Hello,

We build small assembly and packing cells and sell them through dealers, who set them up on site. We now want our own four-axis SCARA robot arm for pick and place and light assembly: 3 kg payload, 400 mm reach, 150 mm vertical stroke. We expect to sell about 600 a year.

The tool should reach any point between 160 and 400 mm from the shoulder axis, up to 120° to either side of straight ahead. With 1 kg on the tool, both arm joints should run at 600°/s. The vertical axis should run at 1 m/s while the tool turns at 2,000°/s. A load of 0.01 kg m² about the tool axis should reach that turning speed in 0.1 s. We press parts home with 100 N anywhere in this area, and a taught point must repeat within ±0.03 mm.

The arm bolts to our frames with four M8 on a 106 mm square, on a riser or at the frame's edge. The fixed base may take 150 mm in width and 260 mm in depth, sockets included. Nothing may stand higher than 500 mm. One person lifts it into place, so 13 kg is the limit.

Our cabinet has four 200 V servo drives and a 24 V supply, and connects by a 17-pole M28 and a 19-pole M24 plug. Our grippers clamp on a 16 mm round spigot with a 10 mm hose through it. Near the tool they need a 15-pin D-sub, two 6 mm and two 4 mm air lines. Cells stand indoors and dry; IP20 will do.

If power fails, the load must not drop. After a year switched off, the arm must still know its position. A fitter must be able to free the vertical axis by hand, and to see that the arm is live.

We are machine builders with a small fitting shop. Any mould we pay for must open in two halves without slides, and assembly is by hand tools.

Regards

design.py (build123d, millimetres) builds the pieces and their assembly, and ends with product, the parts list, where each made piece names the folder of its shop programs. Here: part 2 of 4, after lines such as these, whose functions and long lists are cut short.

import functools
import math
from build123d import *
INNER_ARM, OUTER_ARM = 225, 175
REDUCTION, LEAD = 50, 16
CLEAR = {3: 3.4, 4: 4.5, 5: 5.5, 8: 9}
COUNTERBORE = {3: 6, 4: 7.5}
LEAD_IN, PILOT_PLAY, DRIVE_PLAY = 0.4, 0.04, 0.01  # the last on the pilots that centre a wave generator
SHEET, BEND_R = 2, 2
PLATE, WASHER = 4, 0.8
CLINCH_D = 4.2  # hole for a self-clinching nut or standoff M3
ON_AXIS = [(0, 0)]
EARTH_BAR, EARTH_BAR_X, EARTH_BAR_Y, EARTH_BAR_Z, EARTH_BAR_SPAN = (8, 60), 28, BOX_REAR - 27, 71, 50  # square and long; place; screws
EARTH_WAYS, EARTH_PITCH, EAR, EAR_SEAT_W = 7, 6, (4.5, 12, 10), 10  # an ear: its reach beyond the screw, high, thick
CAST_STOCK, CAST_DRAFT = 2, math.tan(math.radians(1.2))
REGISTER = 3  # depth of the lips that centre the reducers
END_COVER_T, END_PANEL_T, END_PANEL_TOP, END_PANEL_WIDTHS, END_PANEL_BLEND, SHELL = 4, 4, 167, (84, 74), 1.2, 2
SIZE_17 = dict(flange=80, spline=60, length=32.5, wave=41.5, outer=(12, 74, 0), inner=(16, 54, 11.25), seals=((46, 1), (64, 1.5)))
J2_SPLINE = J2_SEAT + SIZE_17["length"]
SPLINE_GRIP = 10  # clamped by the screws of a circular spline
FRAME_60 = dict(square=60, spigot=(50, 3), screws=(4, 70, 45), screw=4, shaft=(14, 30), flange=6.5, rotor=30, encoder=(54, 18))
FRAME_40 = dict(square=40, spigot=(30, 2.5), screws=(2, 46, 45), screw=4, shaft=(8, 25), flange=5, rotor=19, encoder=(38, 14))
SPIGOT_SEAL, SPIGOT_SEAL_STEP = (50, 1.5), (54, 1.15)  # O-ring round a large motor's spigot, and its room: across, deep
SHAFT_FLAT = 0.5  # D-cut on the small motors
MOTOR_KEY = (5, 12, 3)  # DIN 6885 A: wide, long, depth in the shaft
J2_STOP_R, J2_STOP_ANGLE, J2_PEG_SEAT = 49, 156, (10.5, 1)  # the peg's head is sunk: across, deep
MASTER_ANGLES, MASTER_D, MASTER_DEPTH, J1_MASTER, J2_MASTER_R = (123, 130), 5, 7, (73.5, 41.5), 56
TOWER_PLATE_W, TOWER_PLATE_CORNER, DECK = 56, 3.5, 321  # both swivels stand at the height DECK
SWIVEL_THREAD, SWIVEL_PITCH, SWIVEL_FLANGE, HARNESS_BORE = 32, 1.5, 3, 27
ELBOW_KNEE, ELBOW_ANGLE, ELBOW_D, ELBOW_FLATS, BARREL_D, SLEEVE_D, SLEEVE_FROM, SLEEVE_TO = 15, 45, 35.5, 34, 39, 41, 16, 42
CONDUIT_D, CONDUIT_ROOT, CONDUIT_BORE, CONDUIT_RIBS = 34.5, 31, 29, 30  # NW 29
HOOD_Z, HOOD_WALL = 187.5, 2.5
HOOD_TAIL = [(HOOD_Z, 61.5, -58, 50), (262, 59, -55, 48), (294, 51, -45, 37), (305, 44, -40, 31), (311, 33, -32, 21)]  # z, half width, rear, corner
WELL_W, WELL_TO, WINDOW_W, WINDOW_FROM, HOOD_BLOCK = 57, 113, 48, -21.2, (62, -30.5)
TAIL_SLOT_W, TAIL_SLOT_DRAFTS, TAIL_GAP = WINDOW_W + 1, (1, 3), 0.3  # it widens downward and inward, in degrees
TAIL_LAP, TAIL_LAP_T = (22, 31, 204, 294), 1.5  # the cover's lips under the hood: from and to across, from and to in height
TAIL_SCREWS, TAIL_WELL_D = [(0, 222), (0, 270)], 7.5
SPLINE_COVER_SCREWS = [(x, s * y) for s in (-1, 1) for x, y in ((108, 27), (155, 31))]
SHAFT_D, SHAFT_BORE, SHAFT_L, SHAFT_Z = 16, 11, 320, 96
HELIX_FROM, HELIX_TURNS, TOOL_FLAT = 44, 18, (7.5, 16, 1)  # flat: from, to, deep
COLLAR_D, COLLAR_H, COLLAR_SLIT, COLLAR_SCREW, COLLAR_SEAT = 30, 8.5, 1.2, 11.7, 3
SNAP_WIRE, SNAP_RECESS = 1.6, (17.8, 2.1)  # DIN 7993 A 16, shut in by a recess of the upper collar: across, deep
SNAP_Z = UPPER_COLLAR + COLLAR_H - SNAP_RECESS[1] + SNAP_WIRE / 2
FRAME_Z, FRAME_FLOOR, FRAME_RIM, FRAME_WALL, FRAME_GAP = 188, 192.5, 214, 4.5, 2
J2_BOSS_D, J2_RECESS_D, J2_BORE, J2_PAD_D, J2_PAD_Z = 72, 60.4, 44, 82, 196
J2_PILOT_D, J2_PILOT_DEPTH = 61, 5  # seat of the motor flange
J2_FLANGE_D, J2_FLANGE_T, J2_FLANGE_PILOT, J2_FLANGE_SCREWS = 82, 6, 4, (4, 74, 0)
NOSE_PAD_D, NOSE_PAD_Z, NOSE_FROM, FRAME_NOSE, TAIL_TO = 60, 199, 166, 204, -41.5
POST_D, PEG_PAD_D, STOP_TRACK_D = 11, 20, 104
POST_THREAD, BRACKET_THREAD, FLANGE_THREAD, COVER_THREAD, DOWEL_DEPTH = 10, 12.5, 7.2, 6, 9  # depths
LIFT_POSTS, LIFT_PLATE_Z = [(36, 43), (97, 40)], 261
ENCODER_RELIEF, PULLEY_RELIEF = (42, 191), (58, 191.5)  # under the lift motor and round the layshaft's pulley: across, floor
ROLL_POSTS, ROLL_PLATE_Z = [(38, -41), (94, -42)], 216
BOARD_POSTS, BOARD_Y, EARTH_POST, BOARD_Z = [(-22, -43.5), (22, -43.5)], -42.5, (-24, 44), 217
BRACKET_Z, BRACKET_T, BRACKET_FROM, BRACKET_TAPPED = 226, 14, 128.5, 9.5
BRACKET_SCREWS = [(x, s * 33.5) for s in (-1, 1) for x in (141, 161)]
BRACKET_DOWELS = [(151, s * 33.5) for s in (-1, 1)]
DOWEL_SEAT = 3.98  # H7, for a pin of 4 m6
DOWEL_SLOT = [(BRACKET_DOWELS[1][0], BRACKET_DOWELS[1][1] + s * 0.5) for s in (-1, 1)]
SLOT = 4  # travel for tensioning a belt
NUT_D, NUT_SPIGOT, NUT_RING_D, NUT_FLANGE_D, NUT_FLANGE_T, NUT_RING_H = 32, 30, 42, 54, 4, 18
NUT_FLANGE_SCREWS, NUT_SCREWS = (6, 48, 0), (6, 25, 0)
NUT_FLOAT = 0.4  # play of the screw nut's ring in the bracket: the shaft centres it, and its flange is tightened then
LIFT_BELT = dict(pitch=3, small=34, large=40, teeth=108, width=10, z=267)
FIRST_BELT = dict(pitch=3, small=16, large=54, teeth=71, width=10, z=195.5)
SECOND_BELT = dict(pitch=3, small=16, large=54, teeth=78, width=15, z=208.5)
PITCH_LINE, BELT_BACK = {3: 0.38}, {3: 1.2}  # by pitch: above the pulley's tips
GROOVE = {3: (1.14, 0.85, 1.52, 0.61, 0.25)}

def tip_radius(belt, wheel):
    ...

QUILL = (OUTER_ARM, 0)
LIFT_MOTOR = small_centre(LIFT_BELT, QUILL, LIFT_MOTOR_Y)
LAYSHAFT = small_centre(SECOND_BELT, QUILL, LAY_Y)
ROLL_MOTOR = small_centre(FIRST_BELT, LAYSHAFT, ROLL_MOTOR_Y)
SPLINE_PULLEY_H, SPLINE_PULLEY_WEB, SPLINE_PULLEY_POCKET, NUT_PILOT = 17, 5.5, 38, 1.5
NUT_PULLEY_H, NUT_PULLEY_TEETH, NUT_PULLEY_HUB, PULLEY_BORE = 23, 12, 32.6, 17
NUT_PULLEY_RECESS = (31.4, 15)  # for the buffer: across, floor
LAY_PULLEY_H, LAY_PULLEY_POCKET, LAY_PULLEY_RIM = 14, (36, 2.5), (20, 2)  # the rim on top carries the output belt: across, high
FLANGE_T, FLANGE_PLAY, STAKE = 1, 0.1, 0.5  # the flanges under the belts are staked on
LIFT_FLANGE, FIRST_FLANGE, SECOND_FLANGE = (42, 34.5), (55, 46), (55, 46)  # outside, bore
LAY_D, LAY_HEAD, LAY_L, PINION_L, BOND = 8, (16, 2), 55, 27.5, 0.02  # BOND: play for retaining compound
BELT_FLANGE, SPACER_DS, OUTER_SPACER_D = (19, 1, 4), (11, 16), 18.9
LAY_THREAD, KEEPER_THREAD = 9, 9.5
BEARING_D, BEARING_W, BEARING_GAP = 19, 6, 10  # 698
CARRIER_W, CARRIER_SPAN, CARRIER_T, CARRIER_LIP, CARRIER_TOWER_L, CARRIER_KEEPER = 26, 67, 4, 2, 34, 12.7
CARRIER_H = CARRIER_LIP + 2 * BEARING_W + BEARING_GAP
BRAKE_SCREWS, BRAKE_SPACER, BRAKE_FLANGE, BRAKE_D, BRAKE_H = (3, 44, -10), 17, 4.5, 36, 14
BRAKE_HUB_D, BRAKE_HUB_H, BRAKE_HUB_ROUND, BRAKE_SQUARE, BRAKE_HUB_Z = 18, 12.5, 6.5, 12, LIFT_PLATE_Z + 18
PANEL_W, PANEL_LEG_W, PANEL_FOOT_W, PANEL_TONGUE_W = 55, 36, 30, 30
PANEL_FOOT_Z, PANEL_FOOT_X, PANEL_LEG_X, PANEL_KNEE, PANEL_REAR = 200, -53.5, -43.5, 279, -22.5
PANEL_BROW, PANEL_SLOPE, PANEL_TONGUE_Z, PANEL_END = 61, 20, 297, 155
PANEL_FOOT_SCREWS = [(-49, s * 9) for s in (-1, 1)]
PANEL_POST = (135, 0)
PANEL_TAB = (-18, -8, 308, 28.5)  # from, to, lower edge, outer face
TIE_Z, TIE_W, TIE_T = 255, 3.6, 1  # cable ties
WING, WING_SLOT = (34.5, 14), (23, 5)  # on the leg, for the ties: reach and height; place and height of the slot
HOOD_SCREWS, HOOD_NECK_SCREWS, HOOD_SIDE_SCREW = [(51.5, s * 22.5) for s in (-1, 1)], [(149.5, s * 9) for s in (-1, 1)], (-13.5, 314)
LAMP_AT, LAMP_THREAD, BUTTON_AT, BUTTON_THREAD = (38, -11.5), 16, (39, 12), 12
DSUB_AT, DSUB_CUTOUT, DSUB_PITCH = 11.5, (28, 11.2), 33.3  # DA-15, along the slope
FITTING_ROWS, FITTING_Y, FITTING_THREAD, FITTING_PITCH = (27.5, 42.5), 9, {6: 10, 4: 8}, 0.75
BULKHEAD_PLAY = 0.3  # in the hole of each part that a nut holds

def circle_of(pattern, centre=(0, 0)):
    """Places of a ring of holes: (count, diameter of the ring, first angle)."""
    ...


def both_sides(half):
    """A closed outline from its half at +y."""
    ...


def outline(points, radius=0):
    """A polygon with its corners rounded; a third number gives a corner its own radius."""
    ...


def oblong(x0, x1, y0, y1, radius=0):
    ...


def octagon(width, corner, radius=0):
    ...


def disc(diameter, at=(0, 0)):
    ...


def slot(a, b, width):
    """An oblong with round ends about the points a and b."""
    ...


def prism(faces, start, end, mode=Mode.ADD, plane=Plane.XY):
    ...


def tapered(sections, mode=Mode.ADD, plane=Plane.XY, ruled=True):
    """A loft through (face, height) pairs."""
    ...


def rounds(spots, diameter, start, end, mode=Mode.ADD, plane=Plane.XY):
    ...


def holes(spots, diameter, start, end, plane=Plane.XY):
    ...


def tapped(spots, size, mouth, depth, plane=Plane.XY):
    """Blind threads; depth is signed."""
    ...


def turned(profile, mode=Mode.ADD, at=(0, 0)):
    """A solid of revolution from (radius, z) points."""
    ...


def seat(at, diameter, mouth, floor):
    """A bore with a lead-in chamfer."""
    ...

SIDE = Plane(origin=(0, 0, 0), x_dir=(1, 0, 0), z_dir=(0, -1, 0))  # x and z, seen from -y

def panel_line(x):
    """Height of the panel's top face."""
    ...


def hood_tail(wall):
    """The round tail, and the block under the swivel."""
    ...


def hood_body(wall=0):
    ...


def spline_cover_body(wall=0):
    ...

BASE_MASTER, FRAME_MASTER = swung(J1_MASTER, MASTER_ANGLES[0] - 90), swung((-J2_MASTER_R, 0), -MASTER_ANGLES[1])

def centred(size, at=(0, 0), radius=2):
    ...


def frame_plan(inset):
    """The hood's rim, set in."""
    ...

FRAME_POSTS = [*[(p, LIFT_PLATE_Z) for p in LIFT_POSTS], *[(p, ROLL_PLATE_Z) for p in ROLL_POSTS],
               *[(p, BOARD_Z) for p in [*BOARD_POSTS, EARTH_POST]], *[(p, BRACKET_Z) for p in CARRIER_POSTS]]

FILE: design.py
@functools.cache
def frame_casting():
    """A tray with a rim, posts and pads, as it leaves the sand."""
    inset, stock, lean = HOOD_WALL + FRAME_GAP, CAST_STOCK, math.tan(math.radians(1.6))
    rise = FRAME_RIM - FRAME_Z
    inner = inset + FRAME_WALL + 0.042 * rise
    with BuildPart() as room:
        tapered([(frame_plan(inner + 2.5), FRAME_FLOOR), (frame_plan(inner + 0.6), FRAME_FLOOR + 2),
                 (frame_plan(inner - 0.2), FRAME_RIM + 1)])
        # Webs tie the posts to the rim
        for x, y in [spot for spot, _ in FRAME_POSTS if abs(spot[1]) > 35] + [spot
                for spot in BRACKET_SCREWS if spot[0] < BRACKET_DOWELS[0][0]]:
            ends = (x, y), (x - 8 * (x < 0), y + math.copysign(16, y))
            tapered([(slot(*ends, POST_D - 1.5), FRAME_Z), (slot(*ends, POST_D - 3), FRAME_RIM + 2)], Mode.SUBTRACT)
        prism(outline([(OUTER_ARM + 8, FRAME_Z), (OUTER_ARM + 9, FRAME_RIM + 2), (220, FRAME_RIM + 2), (220, FRAME_Z)]), -70, 70,
              Mode.SUBTRACT, SIDE)
    with BuildPart() as casting:
        tapered([(frame_plan(inset), FRAME_Z), (frame_plan(inset + 0.042 * rise), FRAME_RIM)])
        add(room.part, mode=Mode.SUBTRACT)
        # The rim steps down at the tail and at the nose
        low = PANEL_FOOT_Z + stock
        prism(outline([(-70, low), (TAIL_TO + 2, low), (TAIL_TO + 12, FRAME_RIM + 1), (-70, FRAME_RIM + 1)]), -70, 70, Mode.SUBTRACT, SIDE)
        low = NOSE_PAD_Z + stock
        prism(outline([(220, low), (NOSE_FROM, low), (NOSE_FROM - 10, FRAME_RIM + 1), (220, FRAME_RIM + 1)]), -70, 70, Mode.SUBTRACT, SIDE)
        tapered([(oblong(PANEL_FOOT_X + 1.5, TAIL_TO + 6.5, -15, 15, 3), FRAME_Z + 1),
                 (oblong(PANEL_FOOT_X + 2, TAIL_TO + 6, -14.5, 14.5, 3), PANEL_FOOT_Z + stock)])
        # Elbow boss with stock for the track of the stops, and the pad of the spline nut
        boss, pad, top, bottom = J2_BOSS_D / 2, J2_PAD_D / 2, J2_PAD_Z + stock, J2_SPLINE - REGISTER - stock
        turned([(0, bottom), (boss - 0.4, bottom), (boss, FRAME_Z - stock), (STOP_TRACK_D / 2 - 0.3, FRAME_Z - stock),
                (STOP_TRACK_D / 2, FRAME_Z), (pad, FRAME_Z), (pad + 1, FRAME_FLOOR - 1), (pad, top), (0, top)])
        tapered([(slot((pad - 2, 0), (J2_STOP_R, 0), width), z) for width, z in ((14, FRAME_Z + 1), (13, top))])
        turned([(0, FRAME_Z + 1), (NUT_FLANGE_D / 2 + 0.7, FRAME_Z + 1), (NUT_FLANGE_D / 2 + 0.3, NOSE_PAD_Z + stock),
                (0, NOSE_PAD_Z + stock)], at=QUILL)
        recess, bore, low = J2_RECESS_D / 2 - stock, J2_BORE / 2 - stock, SIZE_17["spline"] / 2 - stock
        turned([(0, bottom), (low, bottom), (low - 1, J2_SPLINE - stock), (bore, J2_SPLINE - stock), (bore - 0.6, FRAME_Z),
                (recess - 0.5, FRAME_Z + 0.5, 2), (recess, top), (0, top)], Mode.SUBTRACT)
        bore = NUT_RING_D / 2 - stock
        turned([(0, FRAME_Z), (bore - 0.5, FRAME_Z), (bore, NOSE_PAD_Z + stock), (0, NOSE_PAD_Z + stock)], Mode.SUBTRACT, QUILL)
        # Posts for motor plates, carrier, board and nut bracket
        for spot, z in FRAME_POSTS:
            r = POST_D / 2 - 0.5
            turned([(0, FRAME_Z + 1), (r + (z + stock - FRAME_Z) * lean, FRAME_Z + 1), (r, z + stock), (0, z + stock)], at=spot)
        for a, b in (BRACKET_SCREWS[:2], BRACKET_SCREWS[2:]):
            tapered([(slot(a, b, POST_D + 1), FRAME_Z + 1), (slot(a, b, POST_D - 1), BRACKET_Z + stock)])
    return casting.part


def make_frame():
    stock = CAST_STOCK + 0.5
    with BuildPart() as frame:
        add(frame_casting())
        # Gate, pads and posts, faced
        prism(oblong(FRAME_NOSE, FRAME_NOSE + 5, -70, 70), FRAME_Z, FRAME_RIM, Mode.SUBTRACT)
        holes(ON_AXIS, 2 * J2_BOSS_D, J2_SPLINE - REGISTER, J2_SPLINE - REGISTER - stock)
        prism((disc(STOP_TRACK_D + 2) - disc(J2_BOSS_D)).face(), FRAME_Z, FRAME_Z - stock, Mode.SUBTRACT)
        holes(ON_AXIS, J2_PAD_D + 2, J2_PAD_Z, FRAME_RIM)
        holes([(J2_STOP_R, 0)], PEG_PAD_D, J2_PAD_Z, J2_PAD_Z + stock)
        holes([QUILL], NOSE_PAD_D, NOSE_PAD_Z, BRACKET_Z)
        prism(oblong(-70, TAIL_TO + 1, -70, 70), PANEL_FOOT_Z, PANEL_FOOT_Z + stock, Mode.SUBTRACT)
        for spot, z in FRAME_POSTS:
            holes([spot], POST_D + 1, z, z + stock)
            tapped([spot], 3 if spot in BOARD_POSTS else 4, z, -POST_THREAD)
        prism([slot(*BRACKET_SCREWS[k:k + 2], POST_D + 1) for k in (0, 2)], BRACKET_Z, BRACKET_Z + stock, Mode.SUBTRACT)
        # Elbow: register of the circular spline, recess for its screws, seat of the motor flange
        seat((0, 0), SIZE_17["spline"], J2_SPLINE - REGISTER, J2_SPLINE)
        seat((0, 0), J2_PILOT_D, J2_PAD_Z, J2_PAD_Z - J2_PILOT_DEPTH)
        holes(ON_AXIS, J2_RECESS_D, J2_PAD_Z, J2_SPLINE + SPLINE_GRIP)
        holes(ON_AXIS, J2_BORE, J2_SPLINE, J2_PAD_Z)
        holes(circle_of(SIZE_17["inner"]), CLEAR[3], J2_SPLINE, J2_PAD_Z)
        tapped(circle_of(J2_FLANGE_SCREWS), 4, J2_PAD_Z, -FLANGE_THREAD)
        holes([(J2_STOP_R, 0)], 6, FRAME_Z, J2_PAD_Z)
        holes([(J2_STOP_R, 0)], J2_PEG_SEAT[0], FRAME_Z, FRAME_Z + J2_PEG_SEAT[1])
        holes([FRAME_MASTER], MASTER_D, FRAME_Z, FRAME_Z + MASTER_DEPTH)
        holes([LIFT_MOTOR], *ENCODER_RELIEF, J2_PAD_Z)
        holes([LAYSHAFT], *PULLEY_RELIEF, BRACKET_Z)
        # Nose: seat of the spline nut, and the bracket above it
        seat(QUILL, NUT_RING_D, NOSE_PAD_Z, FRAME_Z)
        holes(circle_of(NUT_FLANGE_SCREWS, QUILL), 3, FRAME_Z, NOSE_PAD_Z)
        tapped(BRACKET_SCREWS, 4, BRACKET_Z, -BRACKET_THREAD)
        holes(BRACKET_DOWELS, DOWEL_SEAT, BRACKET_Z, BRACKET_Z - DOWEL_DEPTH)
        holes(PANEL_FOOT_SCREWS, 4, FRAME_Z, PANEL_FOOT_Z)
        tapped(SPLINE_COVER_SCREWS, 3, FRAME_Z, COVER_THREAD)
    return frame.part


def make_elbow_flange():
    """Shuts the elbow's grease room. It and the spline screws under it are set in liquid gasket"""
    rim, pilot, bore, c = J2_FLANGE_D / 2, (J2_PILOT_D - DRIVE_PLAY) / 2, FRAME_60["spigot"][0] / 2, LEAD_IN
    seal, step = SPIGOT_SEAL_STEP[0] / 2, J2_FLANGE_T - SPIGOT_SEAL_STEP[1]
    with BuildPart() as flange:
        turned([(bore, -J2_FLANGE_PILOT), (pilot - c, -J2_FLANGE_PILOT), (pilot, c - J2_FLANGE_PILOT), (pilot, 0), (rim, 0),
                (rim, J2_FLANGE_T - c), (rim - c, J2_FLANGE_T), (seal, J2_FLANGE_T), (seal, step), (bore + c, step), (bore, step - c)])
        holes(circle_of(J2_FLANGE_SCREWS), CLEAR[4], 0, J2_FLANGE_T)
        holes(circle_of(FRAME_60["screws"]), 4, 0, J2_FLANGE_T)
    return flange.part


def bracket_plan():
    x, r = OUTER_ARM, NUT_FLANGE_D / 2 + 1
    half = [(x + r, 13, 12), (x + 17, 27, 20), (x - 10, 39, 8), (BRACKET_FROM + 7, 39, 5), (BRACKET_FROM, 10, 8)]
    return outline(half + [(a, -b, c) for a, b, c in reversed(half)])


def make_nut_bracket():
    with BuildPart() as bracket:
        prism(bracket_plan(), 0, BRACKET_T)
        seat(QUILL, NUT_RING_D + NUT_FLOAT, BRACKET_T, 0)
        tapped(circle_of(NUT_FLANGE_SCREWS, QUILL), 3, BRACKET_T, -BRACKET_TAPPED)
        tapped([PANEL_POST], 4, BRACKET_T, -BRACKET_TAPPED)
        holes(BRACKET_SCREWS, CLEAR[4], 0, BRACKET_T)
        holes(BRACKET_DOWELS[:1], 4, 0, BRACKET_T)
        prism(slot(*DOWEL_SLOT, 4), 0, BRACKET_T, Mode.SUBTRACT)
    return bracket.part


def tension_slots(spots):
    return [slot((x - SLOT / 2, y), (x + SLOT / 2, y), CLEAR[4]) for x, y in spots]


LIFT_MOTOR_SCREWS = circle_of((2, FRAME_40["screws"][1], 135), LIFT_MOTOR)
ROLL_MOTOR_SCREWS = circle_of(FRAME_40["screws"], ROLL_MOTOR)


def make_lift_motor_plate():
    (x, y), (a, b), (c, d) = LIFT_MOTOR, *LIFT_POSTS
    with BuildPart() as plate:
        prism(outline([(a - 8, b + 5.5), (a - 8, b - 6), (x - 21, b - 6), (x - 21, y - 22), (x + 22, y - 22), (x + 27, y - 6),
                       (x + 27, d - 12), (c + 7.5, d - 6), (c + 7.5, d + 5.2)], 3), 0, PLATE)
        prism(tension_slots(LIFT_POSTS), 0, PLATE, Mode.SUBTRACT)
        holes([LIFT_MOTOR], FRAME_40["spigot"][0] + 0.3, 0, PLATE)
        holes(LIFT_MOTOR_SCREWS, 4, 0, PLATE)
        holes(circle_of(BRAKE_SCREWS, LIFT_MOTOR), 3, 0, PLATE)
    return plate.part


def make_roll_motor_plate():
    (x, y), (a, b), (c, d) = ROLL_MOTOR, *ROLL_POSTS
    with BuildPart() as plate:
        prism(outline([(a - 7.5, b - 6.5), (c + 7.5, d - 5.5), (c + 7.5, d + 6), (x + 21.5, d + 14), (x + 21.5, y + 21.5),
                       (x - 21.5, y + 21.5), (x - 21.5, b + 12), (a - 7.5, b + 6)], 3), 0, PLATE)
        prism(tension_slots(ROLL_POSTS), 0, PLATE, Mode.SUBTRACT)
        holes([ROLL_MOTOR], FRAME_40["spigot"][0] + 0.3, 0, PLATE)
        holes(ROLL_MOTOR_SCREWS, 4, 0, PLATE)
    return plate.part


CARRIER_SLOTS = [(0, s * CARRIER_SPAN / 2) for s in (-1, 1)]
CARRIER_KEEPERS = [(0, s * CARRIER_KEEPER) for s in (-1, 1)]


def carrier_plans():
    """The foot with its two ears, and the housing on it."""
    half, reach, tower = CARRIER_W / 2, CARRIER_SPAN / 2 + 6, CARRIER_TOWER_L / 2
    foot = outline([(s * x, s * y) for s in (1, -1) for x, y in [(8, -reach), (half, -tower), (half, tower), (8, reach)]], 4)
    return foot, oblong(-half, half, -tower, tower, 11)


def make_carrier():
    foot, housing = carrier_plans()
    with BuildPart() as carrier:
        prism(foot, 0, CARRIER_T)
        prism(housing, 0, CARRIER_H)
        seat((0, 0), BEARING_D, CARRIER_H, CARRIER_LIP)
        holes(ON_AXIS, BEARING_D - 2.5, 0, CARRIER_LIP)
        prism(tension_slots(CARRIER_SLOTS), 0, CARRIER_T, Mode.SUBTRACT)
        tapped(CARRIER_KEEPERS, 4, CARRIER_H, -KEEPER_THREAD)
    return carrier.part


# Pulleys


@functools.cache
def toothed_section(pitch, teeth, grow):
    depth, root, flank, offset, corner = GROOVE[pitch]
    tip = teeth * pitch / (2 * math.pi) - PITCH_LINE[pitch]
    # Half a groove on the x axis: the centres of root, flank and rounded tip
    a = Vector(tip - depth + root, 0)
    b = a + Vector(math.sqrt((flank - root) ** 2 - offset**2), -offset)
    turn = math.acos(((tip - corner) ** 2 + b.length**2 - (flank + corner) ** 2) / (2 * (tip - corner) * b.length))
    c = b.normalized().rotate(Axis.Z, math.degrees(turn)) * (tip - corner)
    arcs = [(a, root - grow, Vector(-1, 0), a - b), (b, flank - grow, a - b, c - b), (c, corner + grow, b - c, c),
            (Vector(), tip + grow, c, Vector(1, 0).rotate(Axis.Z, 180 / teeth))]
    half = [[centre + way.normalized() * r for way in (u, u.normalized() + v.normalized(), v)] for centre, r, u, v in arcs]
    other = [[Vector(p.X, -p.Y) for p in reversed(arc)] for arc in half]
    tooth = [other[2], other[1], [other[0][0], half[0][0], half[0][2]], half[1], half[2],
             [half[3][0], half[3][2], other[2][0].rotate(Axis.Z, 360 / teeth)]]
    return Face(Wire([Edge.make_three_point_arc(*(p.rotate(Axis.Z, 360 * (k + 0.5) / teeth) for p in arc))
                      for k in range(teeth) for arc in tooth]))


def pulley_bar(belt, wheel, grow=0):
    """The section of toothed bar with the belt's own round grooves; grow gives a hole for it."""
    return toothed_section(belt["pitch"], belt[wheel], grow)


def flange_seat(flange, z=0, staked=False):
    """The outline of a flange's seat, from z up. Staking rolls its edge out into the flange's countersink."""
    r = (flange[1] - FLANGE_PLAY) / 2
    notch = [(r - STAKE - 0.2, z), (r - STAKE / 2 - 0.2, z + STAKE), (r - 0.2, z)]
    return ([*notch, (r + STAKE, z), (r, z + STAKE)] if staked else [(r, z)]) + [(r, z + FLANGE_T)]


def make_pulley_flange(flange):  # bought
    r, bore, sunk = flange[0] / 2, flange[1] / 2, STAKE - FLANGE_PLAY / 2
    with BuildPart() as ring:
        turned([(bore + sunk, 0), (r, 0), (r, FLANGE_T - 0.3), (r - 1, FLANGE_T), (bore, FLANGE_T), (bore, sunk)])
    return ring.part


def make_spline_pulley(staked=True):
    pilot, bore, pocket = NUT_SPIGOT / 2, PULLEY_BORE / 2, SPLINE_PULLEY_POCKET / 2
    with BuildPart() as pulley:
        prism(pulley_bar(SECOND_BELT, "large"), FLANGE_T, SPLINE_PULLEY_H)
        turned([(0, 0), *flange_seat(SECOND_FLANGE, 0, staked), (0, FLANGE_T)])
        turned([(0, 0), (pilot + LEAD_IN, 0), (pilot, LEAD_IN), (pilot, NUT_PILOT), (bore, NUT_PILOT), (bore, SPLINE_PULLEY_WEB),
                (pocket, SPLINE_PULLEY_WEB), (pocket, SPLINE_PULLEY_H), (0, SPLINE_PULLEY_H)], Mode.SUBTRACT)
        holes(circle_of(NUT_SCREWS), CLEAR[3], 0, SPLINE_PULLEY_WEB)
    return pulley.part


NUT_PULLEY_SEAT = NUT_PILOT + 10


def nut_pulley_hub(staked=False):
    low = NUT_PULLEY_TEETH - FLANGE_T
    return [(NUT_PULLEY_HUB / 2, 0), (NUT_PULLEY_HUB / 2, low), *flange_seat(LIFT_FLANGE, low, staked)]


def make_screw_nut_pulley(staked=True):
    pilot, bore, (recess, floor) = NUT_SPIGOT / 2, PULLEY_BORE / 2, NUT_PULLEY_RECESS
    with BuildPart() as pulley:
        prism(pulley_bar(LIFT_BELT, "large"), NUT_PULLEY_TEETH, NUT_PULLEY_H)
        turned([(0, 0), *nut_pulley_hub(staked), (0, NUT_PULLEY_TEETH)])
        turned([(0, 0), (pilot + LEAD_IN, 0), (pilot, LEAD_IN), (pilot, NUT_PILOT), (bore, NUT_PILOT), (bore, floor), (recess / 2, floor),
                (recess / 2, NUT_PULLEY_H), (0, NUT_PULLEY_H)], Mode.SUBTRACT)
        holes(circle_of(NUT_SCREWS), CLEAR[3], 0, floor)
        holes(circle_of(NUT_SCREWS), COUNTERBORE[3], NUT_PULLEY_SEAT, floor)
    return pulley.part


def make_layshaft_pulley(staked=True):
    """Its bore is broached to the pinion's teeth, which carry the torque as a spline"""
    (pocket, deep), (rim, high) = LAY_PULLEY_POCKET, LAY_PULLEY_RIM
    with BuildPart() as pulley:
        prism(pulley_bar(FIRST_BELT, "large"), FLANGE_T, LAY_PULLEY_H - high)
        turned([(0, 0), *flange_seat(FIRST_FLANGE, 0, staked), (0, FLANGE_T)])
        rounds(ON_AXIS, rim, LAY_PULLEY_H - high, LAY_PULLEY_H)
        holes(ON_AXIS, pocket, 0, deep)
        prism(pulley_bar(SECOND_BELT, "small", BOND), 0, LAY_PULLEY_H, Mode.SUBTRACT)
    return pulley.part


def make_pinion():
    """The small pulley of the roll drive's output belt"""
    with BuildPart() as pinion:
        prism(pulley_bar(SECOND_BELT, "small"), 0, PINION_L)
        seat((0, 0), LAY_D + BOND, 0, PINION_L)
    return pinion.part


def make_layshaft():
    """Its end screw clamps pinion, belt flange and bearings against the head"""
    (head, low), journal, c = LAY_HEAD, LAY_D / 2, LEAD_IN
    with BuildPart() as shaft:
        turned([(0, 0), (head / 2, 0), (head / 2, low), (journal, low), (journal, LAY_L - c), (journal - c, LAY_L), (0, LAY_L)])
        tapped(ON_AXIS, 4, LAY_L, -LAY_THREAD)
    return shaft.part


SPACER_BORE = LAY_D + 0.1


def make_belt_flange():
    diameter, thick, high = BELT_FLANGE
    with BuildPart() as flange:
        turned([(SPACER_BORE / 2, 0), (diameter / 2, 0), (diameter / 2, thick), (SPACER_DS[0] / 2, thick), (SPACER_DS[0] / 2, high),
                (SPACER_BORE / 2, high)])
    return flange.part


def tube(outside, bore, length):
    with BuildPart() as part:
        rounds(ON_AXIS, outside, 0, length)
        holes(ON_AXIS, bore, 0, length)
    return part.part


def make_inner_spacer():
    return tube(SPACER_DS[0], SPACER_BORE, BEARING_GAP)


def make_outer_spacer():
    return tube(OUTER_SPACER_D, SPACER_DS[1], BEARING_GAP)


def radial(angle, z):
    """A plane whose normal points outward from the z axis."""
    return Plane(origin=(0, 0, z), x_dir=(0, 0, 1), z_dir=Vector(1, 0, 0).rotate(Axis.Z, angle))


SET_SCREW_ANGLES = (0, 90)


def brake_square():
    return centred((BRAKE_SQUARE, BRAKE_SQUARE), radius=1)


def make_brake_hub():
    with BuildPart() as hub:
        rounds(ON_AXIS, BRAKE_HUB_D, 0, BRAKE_HUB_ROUND)
        prism(brake_square(), BRAKE_HUB_ROUND, BRAKE_HUB_H)
        seat((0, 0), FRAME_40["shaft"][0], 0, BRAKE_HUB_H)
        for angle in SET_SCREW_ANGLES:
            holes(ON_AXIS, 4, 0, BRAKE_HUB_D, radial(angle, BRAKE_HUB_ROUND / 2))
    return hub.part


def make_collar():
    """A slit collar that ends the stroke."""
    across = Plane(origin=(COLLAR_SCREW, 0, COLLAR_H / 2), x_dir=(1, 0, 0), z_dir=(0, 1, 0))
    r, bore, c, recess, floor = COLLAR_D / 2, SHAFT_D / 2, LEAD_IN, SNAP_RECESS[0] / 2, COLLAR_H - SNAP_RECESS[1]
    with BuildPart() as collar:
        turned([(bore + c, 0), (r - c, 0), (r, c), (r, COLLAR_H - c), (r - c, COLLAR_H), (recess, COLLAR_H), (recess, floor), (bore, floor),
                (bore, c)])
        prism(oblong(0, r, -COLLAR_SLIT / 2, COLLAR_SLIT / 2), 0, COLLAR_H, Mode.SUBTRACT)
        holes(ON_AXIS, COUNTERBORE[3], COLLAR_SEAT, r, across)
        holes(ON_AXIS, CLEAR[3], 0, r, across)
        holes(ON_AXIS, 3, 0, -r, across)
    return collar.part

# Hood, spline cover and panel


def hood_window():
    """The opening over the panel, with an ear for each screw."""
    (x, y), half = HOOD_SCREWS[1], WINDOW_W / 2
    edge = [(WELL_TO - 2, half, 4), (x + 7, half, 1), (x + 3, y - 3.8, 2.5), (x - 3, y - 3.8, 2.5), (x - 7, half, 1),
            (WINDOW_FROM, half, 0)]
    return outline(edge + [(a, -b, r) for a, b, r in reversed(edge)])


def drawn_back(half_outline, front):
    """A block through the tail, from x = front to the rear, where it is smaller by the draft; half_outline(inset) is its section."""
    rear = HOOD_TAIL[0][2] - 2
    inset = (front - rear) * math.tan(math.radians(TAIL_SLOT_DRAFTS[1]))
    with BuildPart(mode=Mode.PRIVATE) as block:
        tapered([(outline(half + [(-y, z) for y, z in reversed(half)]), x)
                 for half, x in ((half_outline(0), front), (half_outline(inset), rear))], plane=Plane.YZ)
    return block.part


def tail_slot(gap=0, top=DECK + 10):
    """With a gap, it gives the room for the tail cover."""
    def edge(z, inset):
        return TAIL_SLOT_W / 2 - gap - inset + (DECK - z) * math.tan(math.radians(TAIL_SLOT_DRAFTS[0])), z

    return drawn_back(lambda inset: [edge(HOOD_Z - 1, inset), edge(top - inset, inset)], WINDOW_FROM - gap)


@functools.cache
def hood_shell():
    """As moulded. Its flanks lean in all the way from the rim"""
    with BuildPart() as hood:
        add(hood_body())
        add(hood_body(HOOD_WALL), mode=Mode.SUBTRACT)
        add(hood_openings(), mode=Mode.SUBTRACT)
    return hood.part


@functools.cache
def hood_openings():
    with BuildPart() as openings:
        prism(hood_window(), panel_line(WELL_TO) - 1, DECK + 5)
        add(tail_slot())
        rounds(HOOD_SCREWS, CLEAR[3], DECK - 1, DECK + 5)
        rounds(HOOD_NECK_SCREWS, CLEAR[3], PANEL_TONGUE_Z - 1, PANEL_TONGUE_Z + 5)
    return openings.part


def make_hood():
    with BuildPart() as hood:
        add(hood_shell())
        holes([HOOD_SIDE_SCREW], CLEAR[3], -HOOD_BLOCK[0] / 2 - 1, HOOD_BLOCK[0] / 2 + 1, SIDE)
    return hood.part


def tail_well(spot, wall):
    """Sinks a screw to the panel's leg; with a wall, the boss round it."""
    with BuildPart(mode=Mode.PRIVATE) as well:
        tapered([(disc(TAIL_WELL_D + 2 * wall, spot), PANEL_LEG_X - SHELL + wall), (disc(TAIL_WELL_D + 1 + 2 * wall, spot), HOOD_TAIL[0][2])],
                plane=Plane.YZ)
    return well.part


@functools.cache
def tail_cover_body():
    """Flush with the hood, with a lip under each edge of the slot."""
    _, reach, low, high = TAIL_LAP
    lips = drawn_back(lambda inset: [(reach + 1 - inset, low - 1 + inset), (reach + 1 - inset, high + 1 - inset)], WINDOW_FROM - TAIL_GAP)
    with BuildPart() as body:
        add([hood_tail(0) & tail_slot(TAIL_GAP, DECK + HOOD_WALL - 0.1), hood_tail(HOOD_WALL + TAIL_GAP) & lips])
        add([tail_well(spot, 0) for spot in TAIL_SCREWS], mode=Mode.SUBTRACT)
        holes(TAIL_SCREWS, CLEAR[3], PANEL_LEG_X - SHELL, PANEL_LEG_X, Plane.YZ)
    return body.part


@functools.cache
def tail_cover_room():
    root = TAIL_LAP[0]
    with BuildPart() as room:
        add(hood_tail(HOOD_WALL) & tail_slot(0, DECK - 0.1))
        prism([oblong(s * root, s * HOOD_TAIL[0][1], *TAIL_LAP[2:]) for s in (-1, 1)], HOOD_TAIL[0][2], 0, Mode.SUBTRACT, Plane.YZ)
        add(hood_tail(HOOD_WALL + TAIL_GAP + TAIL_LAP_T))
        add([tail_well(spot, SHELL) for spot in TAIL_SCREWS], mode=Mode.SUBTRACT)
    return room.part


def make_tail_cover():
    with BuildPart() as cover:
        add(tail_cover_body())
        add(tail_cover_room(), mode=Mode.SUBTRACT)
    return cover.part


def make_spline_cover():
    with BuildPart() as cover:
        add(spline_cover_body())
        add(spline_cover_body(SHELL), mode=Mode.SUBTRACT)
        holes(SPLINE_COVER_SCREWS, CLEAR[3], FRAME_Z - SHELL, FRAME_Z)
    return cover.part


PANEL_TONGUE_FROM = PANEL_BROW + (DECK - PANEL_TONGUE_Z) / math.tan(math.radians(PANEL_SLOPE))
PANEL_SIDE = [(PANEL_FOOT_X, PANEL_FOOT_Z + SHEET), (PANEL_LEG_X, PANEL_FOOT_Z + SHEET), (PANEL_LEG_X, PANEL_KNEE), (PANEL_REAR, DECK),
              (PANEL_BROW, DECK), (PANEL_TONGUE_FROM, PANEL_TONGUE_Z), (PANEL_END, PANEL_TONGUE_Z)]
SLOPE = Plane(origin=(PANEL_BROW, 0, DECK), x_dir=Vector(1, 0, 0).rotate(Axis.Y, PANEL_SLOPE),
              z_dir=Vector(0, 0, 1).rotate(Axis.Y, PANEL_SLOPE))
PANEL_DSUB_SCREWS = [(DSUB_AT, s * DSUB_PITCH / 2) for s in (-1, 1)]
PANEL_FITTINGS = {6: [(x, -FITTING_Y) for x in FITTING_ROWS], 4: [(x, FITTING_Y) for x in FITTING_ROWS]}
PANEL_OPENINGS = [((0, 0), SWIVEL_THREAD + 0.5), (LAMP_AT, LAMP_THREAD + BULKHEAD_PLAY), (BUTTON_AT, BUTTON_THREAD + BULKHEAD_PLAY)]
PANEL_NARROW = PANEL_TAB[3] - SHEET - BEND_R
PANEL_EDGE = [(PANEL_END, PANEL_TONGUE_W / 2), (WELL_TO + 9, PANEL_TONGUE_W / 2), (WELL_TO - 4, PANEL_W / 2), (14, PANEL_W / 2),
              (6, PANEL_NARROW - 1),
              (PANEL_REAR + 4.5, PANEL_NARROW - 1), (PANEL_REAR + 3, PANEL_LEG_W / 2), (PANEL_LEG_X - BEND_R, PANEL_LEG_W / 2),
              (PANEL_FOOT_X, PANEL_FOOT_W / 2)]


def bent_strip(points):
    """The section of a sheet whose left face runs through the points."""
    face = [Vector(*p) for p in points]
    ways = [(b - a).normalized() for a, b in zip(face, face[1:])]
    inward = [Vector(w.Y, -w.X) for w in ways]
    back, radii = [face[0] + inward[0] * SHEET], [(0, 0)]
    for corner, a, b in zip(face[1:], inward, inward[1:]):
        back.append(corner + (a + b) * (SHEET / (1 + a.dot(b))))
        radii.append((BEND_R, BEND_R + SHEET)[::1 if a.cross(b).Z > 0 else -1])
    back.append(face[-1] + inward[-1] * SHEET)
    radii.append((0, 0))
    return outline([(p.X, p.Y, r[0]) for p, r in zip(face, radii)] + [(p.X, p.Y, r[1]) for p, r in zip(back, radii)][::-1])


def panel_wings(middle):
    """The harness is tied to them, through a slot and round the tip; x runs across the leg and y up it."""
    (reach, high), (y, long) = WING, WING_SLOT
    wings = outline([(-reach, middle - high / 2), (reach, middle - high / 2), (reach, middle + high / 2), (-reach, middle + high / 2)], 2)
    return (wings - [centred((SHEET, long), (s * y, middle), 0.4) for s in (-1, 1)]).face()


def make_user_panel():
    """One strip: foot, leg with two wings, the deck that shows, and a tongue to the post in front."""
    start, end, low, side = PANEL_TAB
    with BuildPart() as panel:
        prism(bent_strip(PANEL_SIDE), -PANEL_W, PANEL_W, plane=SIDE)
        prism(outline(both_sides(PANEL_EDGE)), PANEL_FOOT_Z, DECK, Mode.INTERSECT)
        prism(bent_strip([(-side, low), (-side, DECK), (side, DECK), (side, low)]), start, end, plane=Plane.YZ)
        prism(panel_wings(TIE_Z), PANEL_LEG_X, PANEL_LEG_X + SHEET, plane=Plane.YZ)
        for spot, diameter in PANEL_OPENINGS:
            holes([spot], diameter, DECK, DECK - SHEET)
        holes(HOOD_SCREWS, CLINCH_D, DECK, DECK - SHEET)
        holes([HOOD_SIDE_SCREW], CLINCH_D, -side, side, SIDE)
        holes(TAIL_SCREWS, CLINCH_D, PANEL_LEG_X, PANEL_LEG_X + SHEET, Plane.YZ)
        holes(HOOD_NECK_SCREWS, CLINCH_D, PANEL_TONGUE_Z, PANEL_TONGUE_Z - SHEET)
        holes([PANEL_POST], CLEAR[4], PANEL_TONGUE_Z, PANEL_TONGUE_Z - SHEET)
        holes(PANEL_FOOT_SCREWS, CLEAR[4], PANEL_FOOT_Z, PANEL_FOOT_Z + SHEET)
        prism(centred(DSUB_CUTOUT[::-1], (DSUB_AT, 0)), 0, -SHEET, Mode.SUBTRACT, SLOPE)
        holes(PANEL_DSUB_SCREWS, 3 + BULKHEAD_PLAY, 0, -SHEET, SLOPE)
        for size, spots in PANEL_FITTINGS.items():
            holes(spots, FITTING_THREAD[size] + BULKHEAD_PLAY, 0, -SHEET, SLOPE)
    return panel.part


# Bought: servo motors, with the flange at z = 0, the shaft toward +z and the leads at +y

LEAD_OFFSET, LEAD_W = 7, 9


def lead_place(frame, length, encoder):
    """Where a lead meets its block."""
    tail = length - frame["encoder"][1]
    reach = frame["square"] / 2 + (4 if frame["square"] > 50 else 6)
    return (LEAD_OFFSET, reach, -(tail + length) / 2 - 1) if encoder else (-LEAD_OFFSET, reach, 7 - tail)


def lead_block(frame, length, encoder):
    x, y, z = lead_place(frame, length, encoder)
    prism(oblong(x - LEAD_W / 2, x + LEAD_W / 2, frame["square"] / 2 - 6, y + 4, 1.5), z - 5, z + 5)


def rotor_span(frame, length):
    return -frame["flange"] - 8, frame["encoder"][1] + 10 - length


def make_motor(frame, length):
    square, tail, shaft = frame["square"], frame["encoder"][1] - length, frame["shaft"][0]
    front, rear = rotor_span(frame, length)
    with BuildPart() as motor:
        prism(octagon(square, square / 14, 1), 0, tail)
        _, circle, first = frame["screws"]
        for near, far in zip(circle_of((4, circle, first)), circle_of((4, 2 * circle, first))):  # room for the screws
            prism(slot(near, far, 8.4), -frame["flange"], tail, Mode.SUBTRACT)
        rounds(ON_AXIS, frame["spigot"][0] - DRIVE_PLAY, 0, frame["spigot"][1])
        lead_block(frame, length, False)
        holes(circle_of(frame["screws"]), CLEAR[4], 0, -frame["flange"])
        holes(ON_AXIS, frame["rotor"] + 1, front + 0.1, rear - 0.1)
        holes(ON_AXIS, shaft + 0.06, frame["spigot"][1], tail)
    return motor.part


def make_encoder(frame, length):
    diameter, high = frame["encoder"]
    with BuildPart() as encoder:
        turned([(0, -length), (diameter / 2, -length, 3), (diameter / 2, high - length), (0, high - length)])
        lead_block(frame, length, True)
        holes(ON_AXIS, frame["shaft"][0] + 2, high - length, 4 - length)
    return encoder.part


MOTOR_KEY_Z = FRAME_60["shaft"][1] - 2 - MOTOR_KEY[1] / 2


def key_plan(key, middle):
    """A key with round ends, seen along x."""
    straight = (key[1] - key[0]) / 2
    return slot((0, middle - straight), (0, middle + straight), key[0])


def keyway_reach(shaft, key):
    """From the axis to the roof of a hub's keyway."""
    return shaft / 2 - key[2] + key[0] + 0.2


def make_rotor(frame, length):
    shaft, reach = frame["shaft"]
    with BuildPart() as rotor:
        rounds(ON_AXIS, shaft, 6 - length, reach)
        rounds(ON_AXIS, frame["rotor"], *rotor_span(frame, length))
        if frame is FRAME_60:
            prism(key_plan(MOTOR_KEY, MOTOR_KEY_Z), shaft / 2 - MOTOR_KEY[2], shaft, Mode.SUBTRACT, Plane.YZ)
            holes(ON_AXIS, 4, reach, reach - 10)
        else:
            prism(oblong(-shaft, shaft, -shaft, SHAFT_FLAT - shaft / 2), frame["spigot"][1] + 1, reach, Mode.SUBTRACT)
    return rotor.part


def make_key(key, shaft, middle):
    with BuildPart() as part:
        prism(key_plan(key, middle), shaft / 2 - key[2], shaft / 2 - key[2] + key[0], plane=Plane.YZ)
    return part.part


# Bought: strain wave units, with the face of the circular spline at z = 0

REDUCER_THREAD, WAVE_FLOOR = 7.5, 3


def seal_groove(seal, face, way):
    bore, cord = seal
    r, low = (bore + cord) / 2, face + way * 0.78 * cord
    turned([(r - 0.68 * cord, face), (r + 0.68 * cord, face), (r + 0.68 * cord, low), (r - 0.68 * cord, low)], Mode.SUBTRACT)


def crossed_roller_race(size, gap):
    """The vee between the two rings of the output bearing, going up."""
    r, z = size["spline"] / 2 + gap, size["length"] - 11
    return [(r, z - 2.5), (r + 2.5, z), (r, z + 2.5)]


def make_circular_spline(size):
    r, bore, top = size["spline"] / 2, size["wave"] / 2 + 1, size["length"] - 4
    with BuildPart() as spline:
        turned([(bore, 0), (r - LEAD_IN, 0), (r, LEAD_IN), *crossed_roller_race(size, 0), (r, top), (bore + 1.5, top), (bore + 1.5, 12),
                (bore, 12)])
        holes(circle_of(size["inner"]), 3, 0, REDUCER_THREAD)
        seal_groove(size["seals"][0], 0, 1)
    return spline.part


def make_flexspline(size):
    """The hat with the outer ring of the crossed roller bearing."""
    r, ring, cup, top = size["flange"] / 2, size["spline"] / 2 + 0.05, size["wave"] / 2 + 0.1, size["length"]
    with BuildPart() as hat:
        turned([(cup, 2), (cup + 0.8, 2), (cup + 0.8, top - 3), (ring, top - 3), *crossed_roller_race(size, 0.05)[::-1], (ring, top - 18),
                (r, top - 18), (r, top - LEAD_IN), (r - LEAD_IN, top),
                (cup + 4, top), (cup + 4, top - 2), (cup, top - 2)])
        holes(circle_of(size["outer"]), 3, top, top - REDUCER_THREAD)
        seal_groove(size["seals"][1], top, -1)
    return hat.part


def make_wave_generator(size, shaft_end):
    """Oldham hub, plug and ball bearing; the motor's shaft ends at z = shaft_end."""
    r, shaft, low, high = size["wave"] / 2, FRAME_60["shaft"][0], shaft_end - 15, shaft_end + WAVE_FLOOR
    with BuildPart() as wave:
        turned([(0, low), (12, low), (12, 2), (r - 6, 2), (r - 6, 3), (r, 3), (r, 10.5), (r - 8, 10.5), (r - 8, high), (0, high)])
        holes(ON_AXIS, shaft, low, shaft_end)
        holes(ON_AXIS, CLEAR[4], low, high)
        prism(oblong(0, keyway_reach(shaft, MOTOR_KEY), -MOTOR_KEY[0] / 2, MOTOR_KEY[0] / 2), low, shaft_end, Mode.SUBTRACT)
    return wave.part


def make_o_ring(seal):
    with BuildPart() as ring:
        Torus((seal[0] + seal[1]) / 2, seal[1] / 2)
    return ring.part


# Bought: the ball screw spline


def make_shaft():
    """Hollow, with a flat for the tool and a groove for the snap ring. The helical race and the four straight ones run out at the top."""
    r, (flat_from, flat_to, flat) = SHAFT_D / 2, TOOL_FLAT
    race = Face(Wire.make_circle(1.25, Plane(origin=(r + 0.5, 0, 0), z_dir=(0, 1, 0))))
    turn = Solid.sweep(race, Wire([Edge.make_helix(LEAD, LEAD, r + 0.5)]), is_frenet=True).rotate(Axis.Z, 260)
    with BuildPart() as shaft:
        low, high, root = SNAP_Z - SHAFT_Z - SNAP_WIRE / 2, SNAP_Z - SHAFT_Z + SNAP_WIRE / 2, r - SNAP_WIRE / 2
        turned([(SHAFT_BORE / 2, 0), (r - 0.5, 0), (r, 0.5), (r, low), (root, low), (root, high), (r, high), (r, SHAFT_L - 0.5),
                (r - 0.5, SHAFT_L), (SHAFT_BORE / 2, SHAFT_L)])
        for k in range(HELIX_TURNS):
            add(Pos(0, 0, HELIX_FROM + k * LEAD) * turn, mode=Mode.SUBTRACT, clean=False)
        holes([spot for first in (-76, -50) for spot in circle_of((2, SHAFT_D + 1.4, first))], 2.4, 0, SHAFT_L)
        prism(oblong(r - flat, r + 1, -r, r).rotate(Axis.Z, 48), flat_from, flat_to, Mode.SUBTRACT)
    return shaft.part


def make_snap_ring():
    with BuildPart() as ring:
        Torus(SHAFT_D / 2, SNAP_WIRE / 2)
        prism(oblong(0, SHAFT_D, -1.5, 1.5), -SNAP_WIRE, SNAP_WIRE, Mode.SUBTRACT)
    return ring.part


def nut_race(ring_z, gap):
    r, z = NUT_D / 2 + gap, ring_z + NUT_RING_H / 2
    return [(r, z - 2), (r + 2, z), (r, z + 2)]


def make_nut(length, ring_z):
    bore, r, spigot, shoulder = SHAFT_D / 2 + 0.03, NUT_D / 2, (NUT_SPIGOT - PILOT_PLAY) / 2, length - NUT_PILOT - 0.5
    with BuildPart() as nut:
        turned([(bore, 0), (r, 0), *nut_race(ring_z, 0), (r, shoulder), (spigot, shoulder), (spigot, length), (bore, length)])
        holes(circle_of(NUT_SCREWS), 3, length, length - REDUCER_THREAD)
    return nut.part


def make_nut_bearing():
    """The flanged outer ring in which a nut turns"""
    bore, r, flange, under = NUT_D / 2 + 0.05, NUT_RING_D / 2, NUT_FLANGE_D / 2, NUT_RING_H - NUT_FLANGE_T
    with BuildPart() as ring:
        turned([(bore, 0), (r - LEAD_IN, 0), (r, LEAD_IN), (r, under), (flange, under), (flange, NUT_RING_H), (bore, NUT_RING_H),
                *nut_race(0, 0.05)[::-1]])
        holes(circle_of(NUT_FLANGE_SCREWS), CLEAR[3], under, NUT_RING_H)
    return ring.part


# Bought: belts, motor pulleys, brake and bearings


def make_belt(belt, small, large):
    """Its teeth lie in the pulleys' grooves and aren't drawn"""
    a, b = Vector(*small), Vector(*large)
    way = (b - a).normalized()

    def loop(grow):
        ra, rb = tip_radius(belt, "small") + grow, tip_radius(belt, "large") + grow
        lean = math.degrees(math.acos((ra - rb) / (b - a).length))
        left, right = way.rotate(Axis.Z, lean), way.rotate(Axis.Z, -lean)
        return Face(Wire([Edge.make_three_point_arc(a + left * ra, a - way * ra, a + right * ra),
                          Edge.make_line(a + right * ra, b + right * rb),
                          Edge.make_three_point_arc(b + right * rb, b + way * rb, b + left * rb),
                          Edge.make_line(b + left * rb, a + left * ra)]))

    with BuildPart() as band:
        prism(loop(BELT_BACK[belt["pitch"]]), 0, belt["width"])
        prism(loop(0.01), 0, belt["width"], Mode.SUBTRACT)
    return band.part


def make_motor_pulley(belt, hub, screw, screw_z):
    """Flanged on both sides; the belt's lower edge is at z = 0."""
    tip, top = tip_radius(belt, "small"), belt["width"] + 0.5
    with BuildPart() as pulley:
        prism(pulley_bar(belt, "small"), -0.5, top)
        rounds(ON_AXIS, 2 * tip + 4.2, -1.5, -0.5)
        rounds(ON_AXIS, 2 * tip + 4.2, top, top + 1)
        if hub:
            rounds(ON_AXIS, 16, top + 1, top + 1 + hub)
        holes(ON_AXIS, FRAME_40["shaft"][0], -1.5, top + 1 + hub)
        for angle in SET_SCREW_ANGLES:
            holes(ON_AXIS, screw, 0, 20, radial(angle, screw_z))
    return pulley.part


BRAKE_DISC = (30, 5.5, 2.5)  # across, above the flange's underside, thick


def make_brake():
    across, low, thick = BRAKE_DISC
    with BuildPart() as brake:
        turned([(BRAKE_HUB_D / 2 + 0.7, 0), (BRAKE_D / 2, 0), (BRAKE_D / 2, BRAKE_H, 1), (BRAKE_HUB_D / 2 + 0.7, BRAKE_H)])
        inner = circle_of((3, BRAKE_D - 6, BRAKE_SCREWS[2]))
        prism([slot(a, b, 6.5) for a, b in zip(inner, circle_of(BRAKE_SCREWS))], 0, BRAKE_FLANGE)
        holes(circle_of(BRAKE_SCREWS), CLEAR[3], 0, BRAKE_FLANGE)
        holes(ON_AXIS, across + 1, low - 0.1, low + thick + 0.1)
    return brake.part


def make_brake_disc():
    across, low, thick = BRAKE_DISC
    with BuildPart() as lining:
        rounds(ON_AXIS, across, low, low + thick)
        prism(centred((BRAKE_SQUARE + 0.06, BRAKE_SQUARE + 0.06), radius=0.5), low, low + thick, Mode.SUBTRACT)
    return lining.part


def make_inner_ring():
    return tube(11.5, LAY_D, BEARING_W)


def make_outer_ring():
    """With its two shields, which stand back from the faces."""
    with BuildPart() as ring:
        add(tube(BEARING_D, 11.6, BEARING_W))
        for face, shield in ((0, 0.3), (BEARING_W, BEARING_W - 0.3)):
            holes(ON_AXIS, BEARING_D - 2.5, face, shield)
    return ring.part


# Bought: conduit with its elbows and swivels. Each stands on the deck at z = 0.

ELBOW_AXIS = Plane(origin=(0, 0, ELBOW_KNEE), x_dir=(0, 1, 0), z_dir=Vector(0, 0, 1).rotate(Axis.Y, ELBOW_ANGLE))
CONDUIT_IN = SLEEVE_TO - 16  # where the conduit ends in a sleeve, from the knee
CONDUIT_R = (INNER_ARM / 2 - SLEEVE_TO * math.sin(math.radians(ELBOW_ANGLE))) / math.sin(math.radians(ELBOW_ANGLE))
SWIVEL_STEM, SWIVEL_TOP, SWIVEL_FLATS = 8, 9, 36
CATCH = (10, 8)  # the ridge that holds the conduit, from the sleeve's mouth


SPIGOT_D, CLIP_Z, CLIP_H, CLIP_PRONG = 31, 5, 2, (14.7, 16.2)  # the clip locks an elbow on its swivel; a prong's inner and outer face


def make_swivel():
    bore, stem, r, groove = HARNESS_BORE / 2, SWIVEL_THREAD / 2, SPIGOT_D / 2, CLIP_PRONG[0] - 0.1
    with BuildPart() as swivel:
        turned([(bore, -SWIVEL_STEM, 1.5), (stem, -SWIVEL_STEM), (stem, 0), (stem + 4, 0), (stem + 4, SWIVEL_FLANGE), (r, SWIVEL_FLANGE),
                (r, CLIP_Z), (groove, CLIP_Z), (groove, CLIP_Z + CLIP_H), (r, CLIP_Z + CLIP_H), (r, SWIVEL_TOP - LEAD_IN),
                (r - LEAD_IN, SWIVEL_TOP), (bore, SWIVEL_TOP, 1.2)])
        prism(centred((SWIVEL_FLATS, 2 * SWIVEL_FLATS)), -SWIVEL_STEM, SWIVEL_TOP, Mode.INTERSECT)
    return swivel.part


def make_swivel_clip():
    """Pushed in from the back of the knee; its barbs catch beyond the elbow's wall."""
    inner, outer = CLIP_PRONG
    with BuildPart() as clip:
        prism((disc(ELBOW_D + 3) - disc(ELBOW_D + 0.1) & oblong(-ELBOW_D, 0, -outer, outer)).face(), CLIP_Z + 0.05, CLIP_Z + CLIP_H - 0.05)
        prong = [(-11.5, inner), (4, inner), (10.5, inner + 0.6), (10.5, outer - 0.3), (7.5, outer + 0.45), (7.3, outer), (-9, outer)]
        prism([outline([(x, s * y) for x, y in prong]) for s in (-1, 1)], CLIP_Z + 0.05, CLIP_Z + CLIP_H - 0.05)
    return clip.part


def make_elbow():
    low, r = SWIVEL_FLANGE + 0.1, ELBOW_D / 2
    with BuildPart() as elbow:
        # Knee, rounded outside, with a flat on each side, and the barrel that steps out from it
        rounds(ON_AXIS, ELBOW_D, low, ELBOW_KNEE)
        with Locations((0, 0, ELBOW_KNEE)):
            Sphere(r + 0.3)
        prism(centred((2 * ELBOW_D, ELBOW_FLATS)), low, 2 * ELBOW_D, Mode.INTERSECT)
        tapered([(disc(BARREL_D - 3), 3), (disc(BARREL_D), 4.5), (disc(BARREL_D), SLEEVE_FROM)], plane=ELBOW_AXIS)
        # Sleeve with the windows of the conduit's catch
        rounds(ON_AXIS, SLEEVE_D + 0.8, SLEEVE_FROM, SLEEVE_TO, plane=ELBOW_AXIS)
        for side in (-1, 1):
            band = Face(Wire.make_circle(SLEEVE_D), [Wire.make_circle(SLEEVE_D / 2 - 0.5)]) & oblong(side * 6, side * 30, -30, 30)
            prism(band.face(), SLEEVE_TO - 12, SLEEVE_TO - 6, Mode.SUBTRACT, ELBOW_AXIS)
        for diameter, start, end in ((CONDUIT_D + 0.1, CONDUIT_IN, SLEEVE_TO - CATCH[0]), (CONDUIT_D - 0.8, CONDUIT_IN, SLEEVE_TO),
                                     (CONDUIT_D + 0.1, SLEEVE_TO - CATCH[1], SLEEVE_TO)):
            holes(ON_AXIS, diameter, start, end, ELBOW_AXIS)
        # Way for the harness
        holes(ON_AXIS, CONDUIT_BORE, 0, CONDUIT_IN, ELBOW_AXIS)
        with Locations((0, 0, ELBOW_KNEE)):
            Sphere(HARNESS_BORE / 2 + 1.5, mode=Mode.SUBTRACT)
        # Socket for the swivel, with the two ways of the clip
        turned([(0, low), (SPIGOT_D / 2 + 0.1, low), (SPIGOT_D / 2 + 0.1, SWIVEL_TOP + 0.1),
                (HARNESS_BORE / 2 + 1.2, SWIVEL_TOP + 0.1), (HARNESS_BORE / 2 + 1.2, ELBOW_KNEE), (0, ELBOW_KNEE)], Mode.SUBTRACT)
        prism([oblong(-r, r, s * (CLIP_PRONG[0] - 0.1), s * (CLIP_PRONG[1] + 0.05)) for s in (-1, 1)], CLIP_Z, CLIP_Z + CLIP_H, Mode.SUBTRACT)
    return elbow.part


def conduit_plane(run):
    """The section at a length along the conduit, from the mouth of the first sleeve."""
    arc = CONDUIT_R * math.radians(2 * ELBOW_ANGLE)
    mouth = ELBOW_AXIS.offset(SLEEVE_TO)
    pivot = Axis((INNER_ARM / 2, 0, mouth.origin.Z - CONDUIT_R * math.cos(math.radians(ELBOW_ANGLE))), (0, 1, 0))
    bent = min(max(run, 0), arc)
    angle = math.degrees(bent / CONDUIT_R)
    origin = Vertex(mouth.origin).rotate(pivot, angle).center()
    return Plane(origin=origin, x_dir=(0, 1, 0), z_dir=mouth.z_dir.rotate(Axis.Y, angle)).offset(run - bent)


def make_conduit():
    """Corrugated. Its ends stand over the axes of shoulder and elbow, so it keeps this shape."""
    arc, cuff = CONDUIT_R * math.radians(2 * ELBOW_ANGLE), SLEEVE_TO - CONDUIT_IN
    step = arc / CONDUIT_RIBS
    rib = [(0.14, CONDUIT_ROOT), (0.27, CONDUIT_D), (0.73, CONDUIT_D), (0.86, CONDUIT_ROOT)]
    end = [(cuff, CONDUIT_D), (CATCH[0] + 0.1, CONDUIT_D), (CATCH[0], CONDUIT_ROOT), (CATCH[1], CONDUIT_ROOT), (CATCH[1] - 0.2, CONDUIT_D),
           (0.5, CONDUIT_D)]
    outside = [*[(-run, d) for run, d in end], *[((k + f) * step, d) for k in range(CONDUIT_RIBS) for f, d in rib],
               *[(arc + run, d) for run, d in reversed(end)]]
    inside = [-cuff - 1, *[arc * k / 15 for k in range(16)], arc + cuff + 1]
    with BuildPart() as conduit:
        loft([conduit_plane(run) * disc(d) for run, d in outside], ruled=True, clean=False)
        loft([conduit_plane(run) * disc(CONDUIT_BORE) for run in inside], ruled=True, clean=False, mode=Mode.SUBTRACT)
    return conduit.part


# Where each line lies in the harness, seen from above in the hood
RING, CORE = circle_of((9, 19.6, 0)), circle_of((3, 6.4, 0))
LANES = {"J2 power": (RING[4], 4.5), "J2 encoder": (RING[3], 4), "J3 power": (CORE[1], 4.5), "J3 encoder": (RING[2], 4),
         "J4 power": (CORE[2], 4.5), "J4 encoder": (CORE[0], 4), "brake and lamp": (RING[5], 4), "user": (RING[6], 5),
         "air 1": (RING[8], 6), "air 2": (RING[7], 6), "air 3": (RING[0], 4), "air 4": (RING[1], 4),
         "earth": (circle_of((1, 10.8, 60))[0], 2.5)}
# The electric lines are tied in one bundle on the base's floor, and in two on the wings of the panel's leg
BASE_BUNDLE, WING_BUNDLE = 19.4, 11
BASE_LANES = dict(zip(("J3 encoder", "earth", "J4 encoder", "J4 power", "user", "J1 power", "J1 encoder", "J2 encoder",
                       "J3 power", "brake and lamp", "J2 power"), circle_of((8, 14.4, 22.5)) + circle_of((3, 5.2, 90))))
WING_LANES = {1: dict(zip(("J2 encoder", "J3 power", "J3 encoder", "J2 power", "earth"), circle_of((4, 6.2, 0)) + [(-4.2, 4.2)])),
              -1: dict(zip(("user", "J4 power", "J4 encoder", "brake and lamp"), circle_of((4, 6, 0))))}
SADDLE, SADDLE_THREAD, SADDLE_SLOT = (15, 10, 9), 5.5, 6.5  # long, wide, high; heights of its thread and of the tie's way


def make_saddle():
    long, wide, high = SADDLE
    with BuildPart() as saddle:
        prism(centred((long, wide), radius=1.5), 0, high)
        holes(ON_AXIS, 4, 0, SADDLE_THREAD)
        prism(oblong(-long, long, -TIE_W / 2 - 0.2, TIE_W / 2 + 0.2), SADDLE_SLOT - 0.2, SADDLE_SLOT + TIE_T, Mode.SUBTRACT)
    return saddle.part


def make_tie(bundle, behind):
    """Pulled round a bundle at the origin, and round what it lies on, which is behind thick at -y"""
    def loop(grow):
        r, back = bundle / 2 + grow, -bundle / 2 - behind - grow
        return outline([(-r, back, grow), (r, back, grow), (r, r, r - 0.2), (-r, r, r - 0.2)])

    with BuildPart() as tie:
        prism(loop(TIE_T), -TIE_W / 2, TIE_W / 2)
        prism(oblong(bundle / 2, bundle / 2 + 4.5, -4, 0.5, 0.5), -TIE_W / 2 - 0.7, TIE_W / 2 + 0.7)
        prism(loop(0), -TIE_W, TIE_W, Mode.SUBTRACT)
    return tie.part


LUG_T, LUG_REACH, LUG_H, CONTACT_WASHER = 0.8, 6.5, 8, (8.2, 4.1, 0.9)


def make_earth_lug():
    """A ring for M4 with its crimp barrel bent up"""
    with BuildPart() as lug:
        prism([disc(8), oblong(0, LUG_REACH, -1.8, 1.8)], 0, LUG_T)
        rounds([(LUG_REACH, 0)], 3.8, 0, LUG_H)
        holes([(LUG_REACH, 0)], 2.5, LUG_H, 2)
        holes(ON_AXIS, 4.3, 0, LUG_T)
    return lug.part


EARTH_TERMINALS = [(0, EARTH_PITCH * (k - (EARTH_WAYS - 1) / 2)) for k in range(EARTH_WAYS)]
EARTH_BAR_HOLES = [(0, s * EARTH_BAR_SPAN / 2) for s in (-1, 1)]


def make_earth_bar():
    """A cross hole and a screw for each conductor"""
    square, _ = EARTH_BAR
    with BuildPart() as bar:
        prism(centred(EARTH_BAR, radius=0), 0, square)
        rounds(EARTH_TERMINALS, 5, square, square + 2)
        prism([centred((6, 0.8), spot, 0) for spot in EARTH_TERMINALS], square + 1, square + 2, Mode.SUBTRACT)
        holes([(y, square / 2) for _, y in EARTH_TERMINALS], 3, -square, square, Plane.YZ)
        holes(EARTH_BAR_HOLES, CLEAR[4], 0, square)
    return bar.part


# Bought: parts in the panels, whose face is at z = 0

LAMP_STEM, LAMP_BEZEL, DOME_SEAT, DOME_STEM, SOCKET_STEM, DSUB_STEM, JACK_STEM = 12, 7.5, 17, 3.5, 16, 6, 7
FITTING_OUT, FITTING_IN, FITTING_PORT, FITTING_HEX, TUBE_IN = 9, 14, 13, 3, 10.5  # from the hexagon's face, but FITTING_PORT from the axis; TUBE_IN: depth of each socket
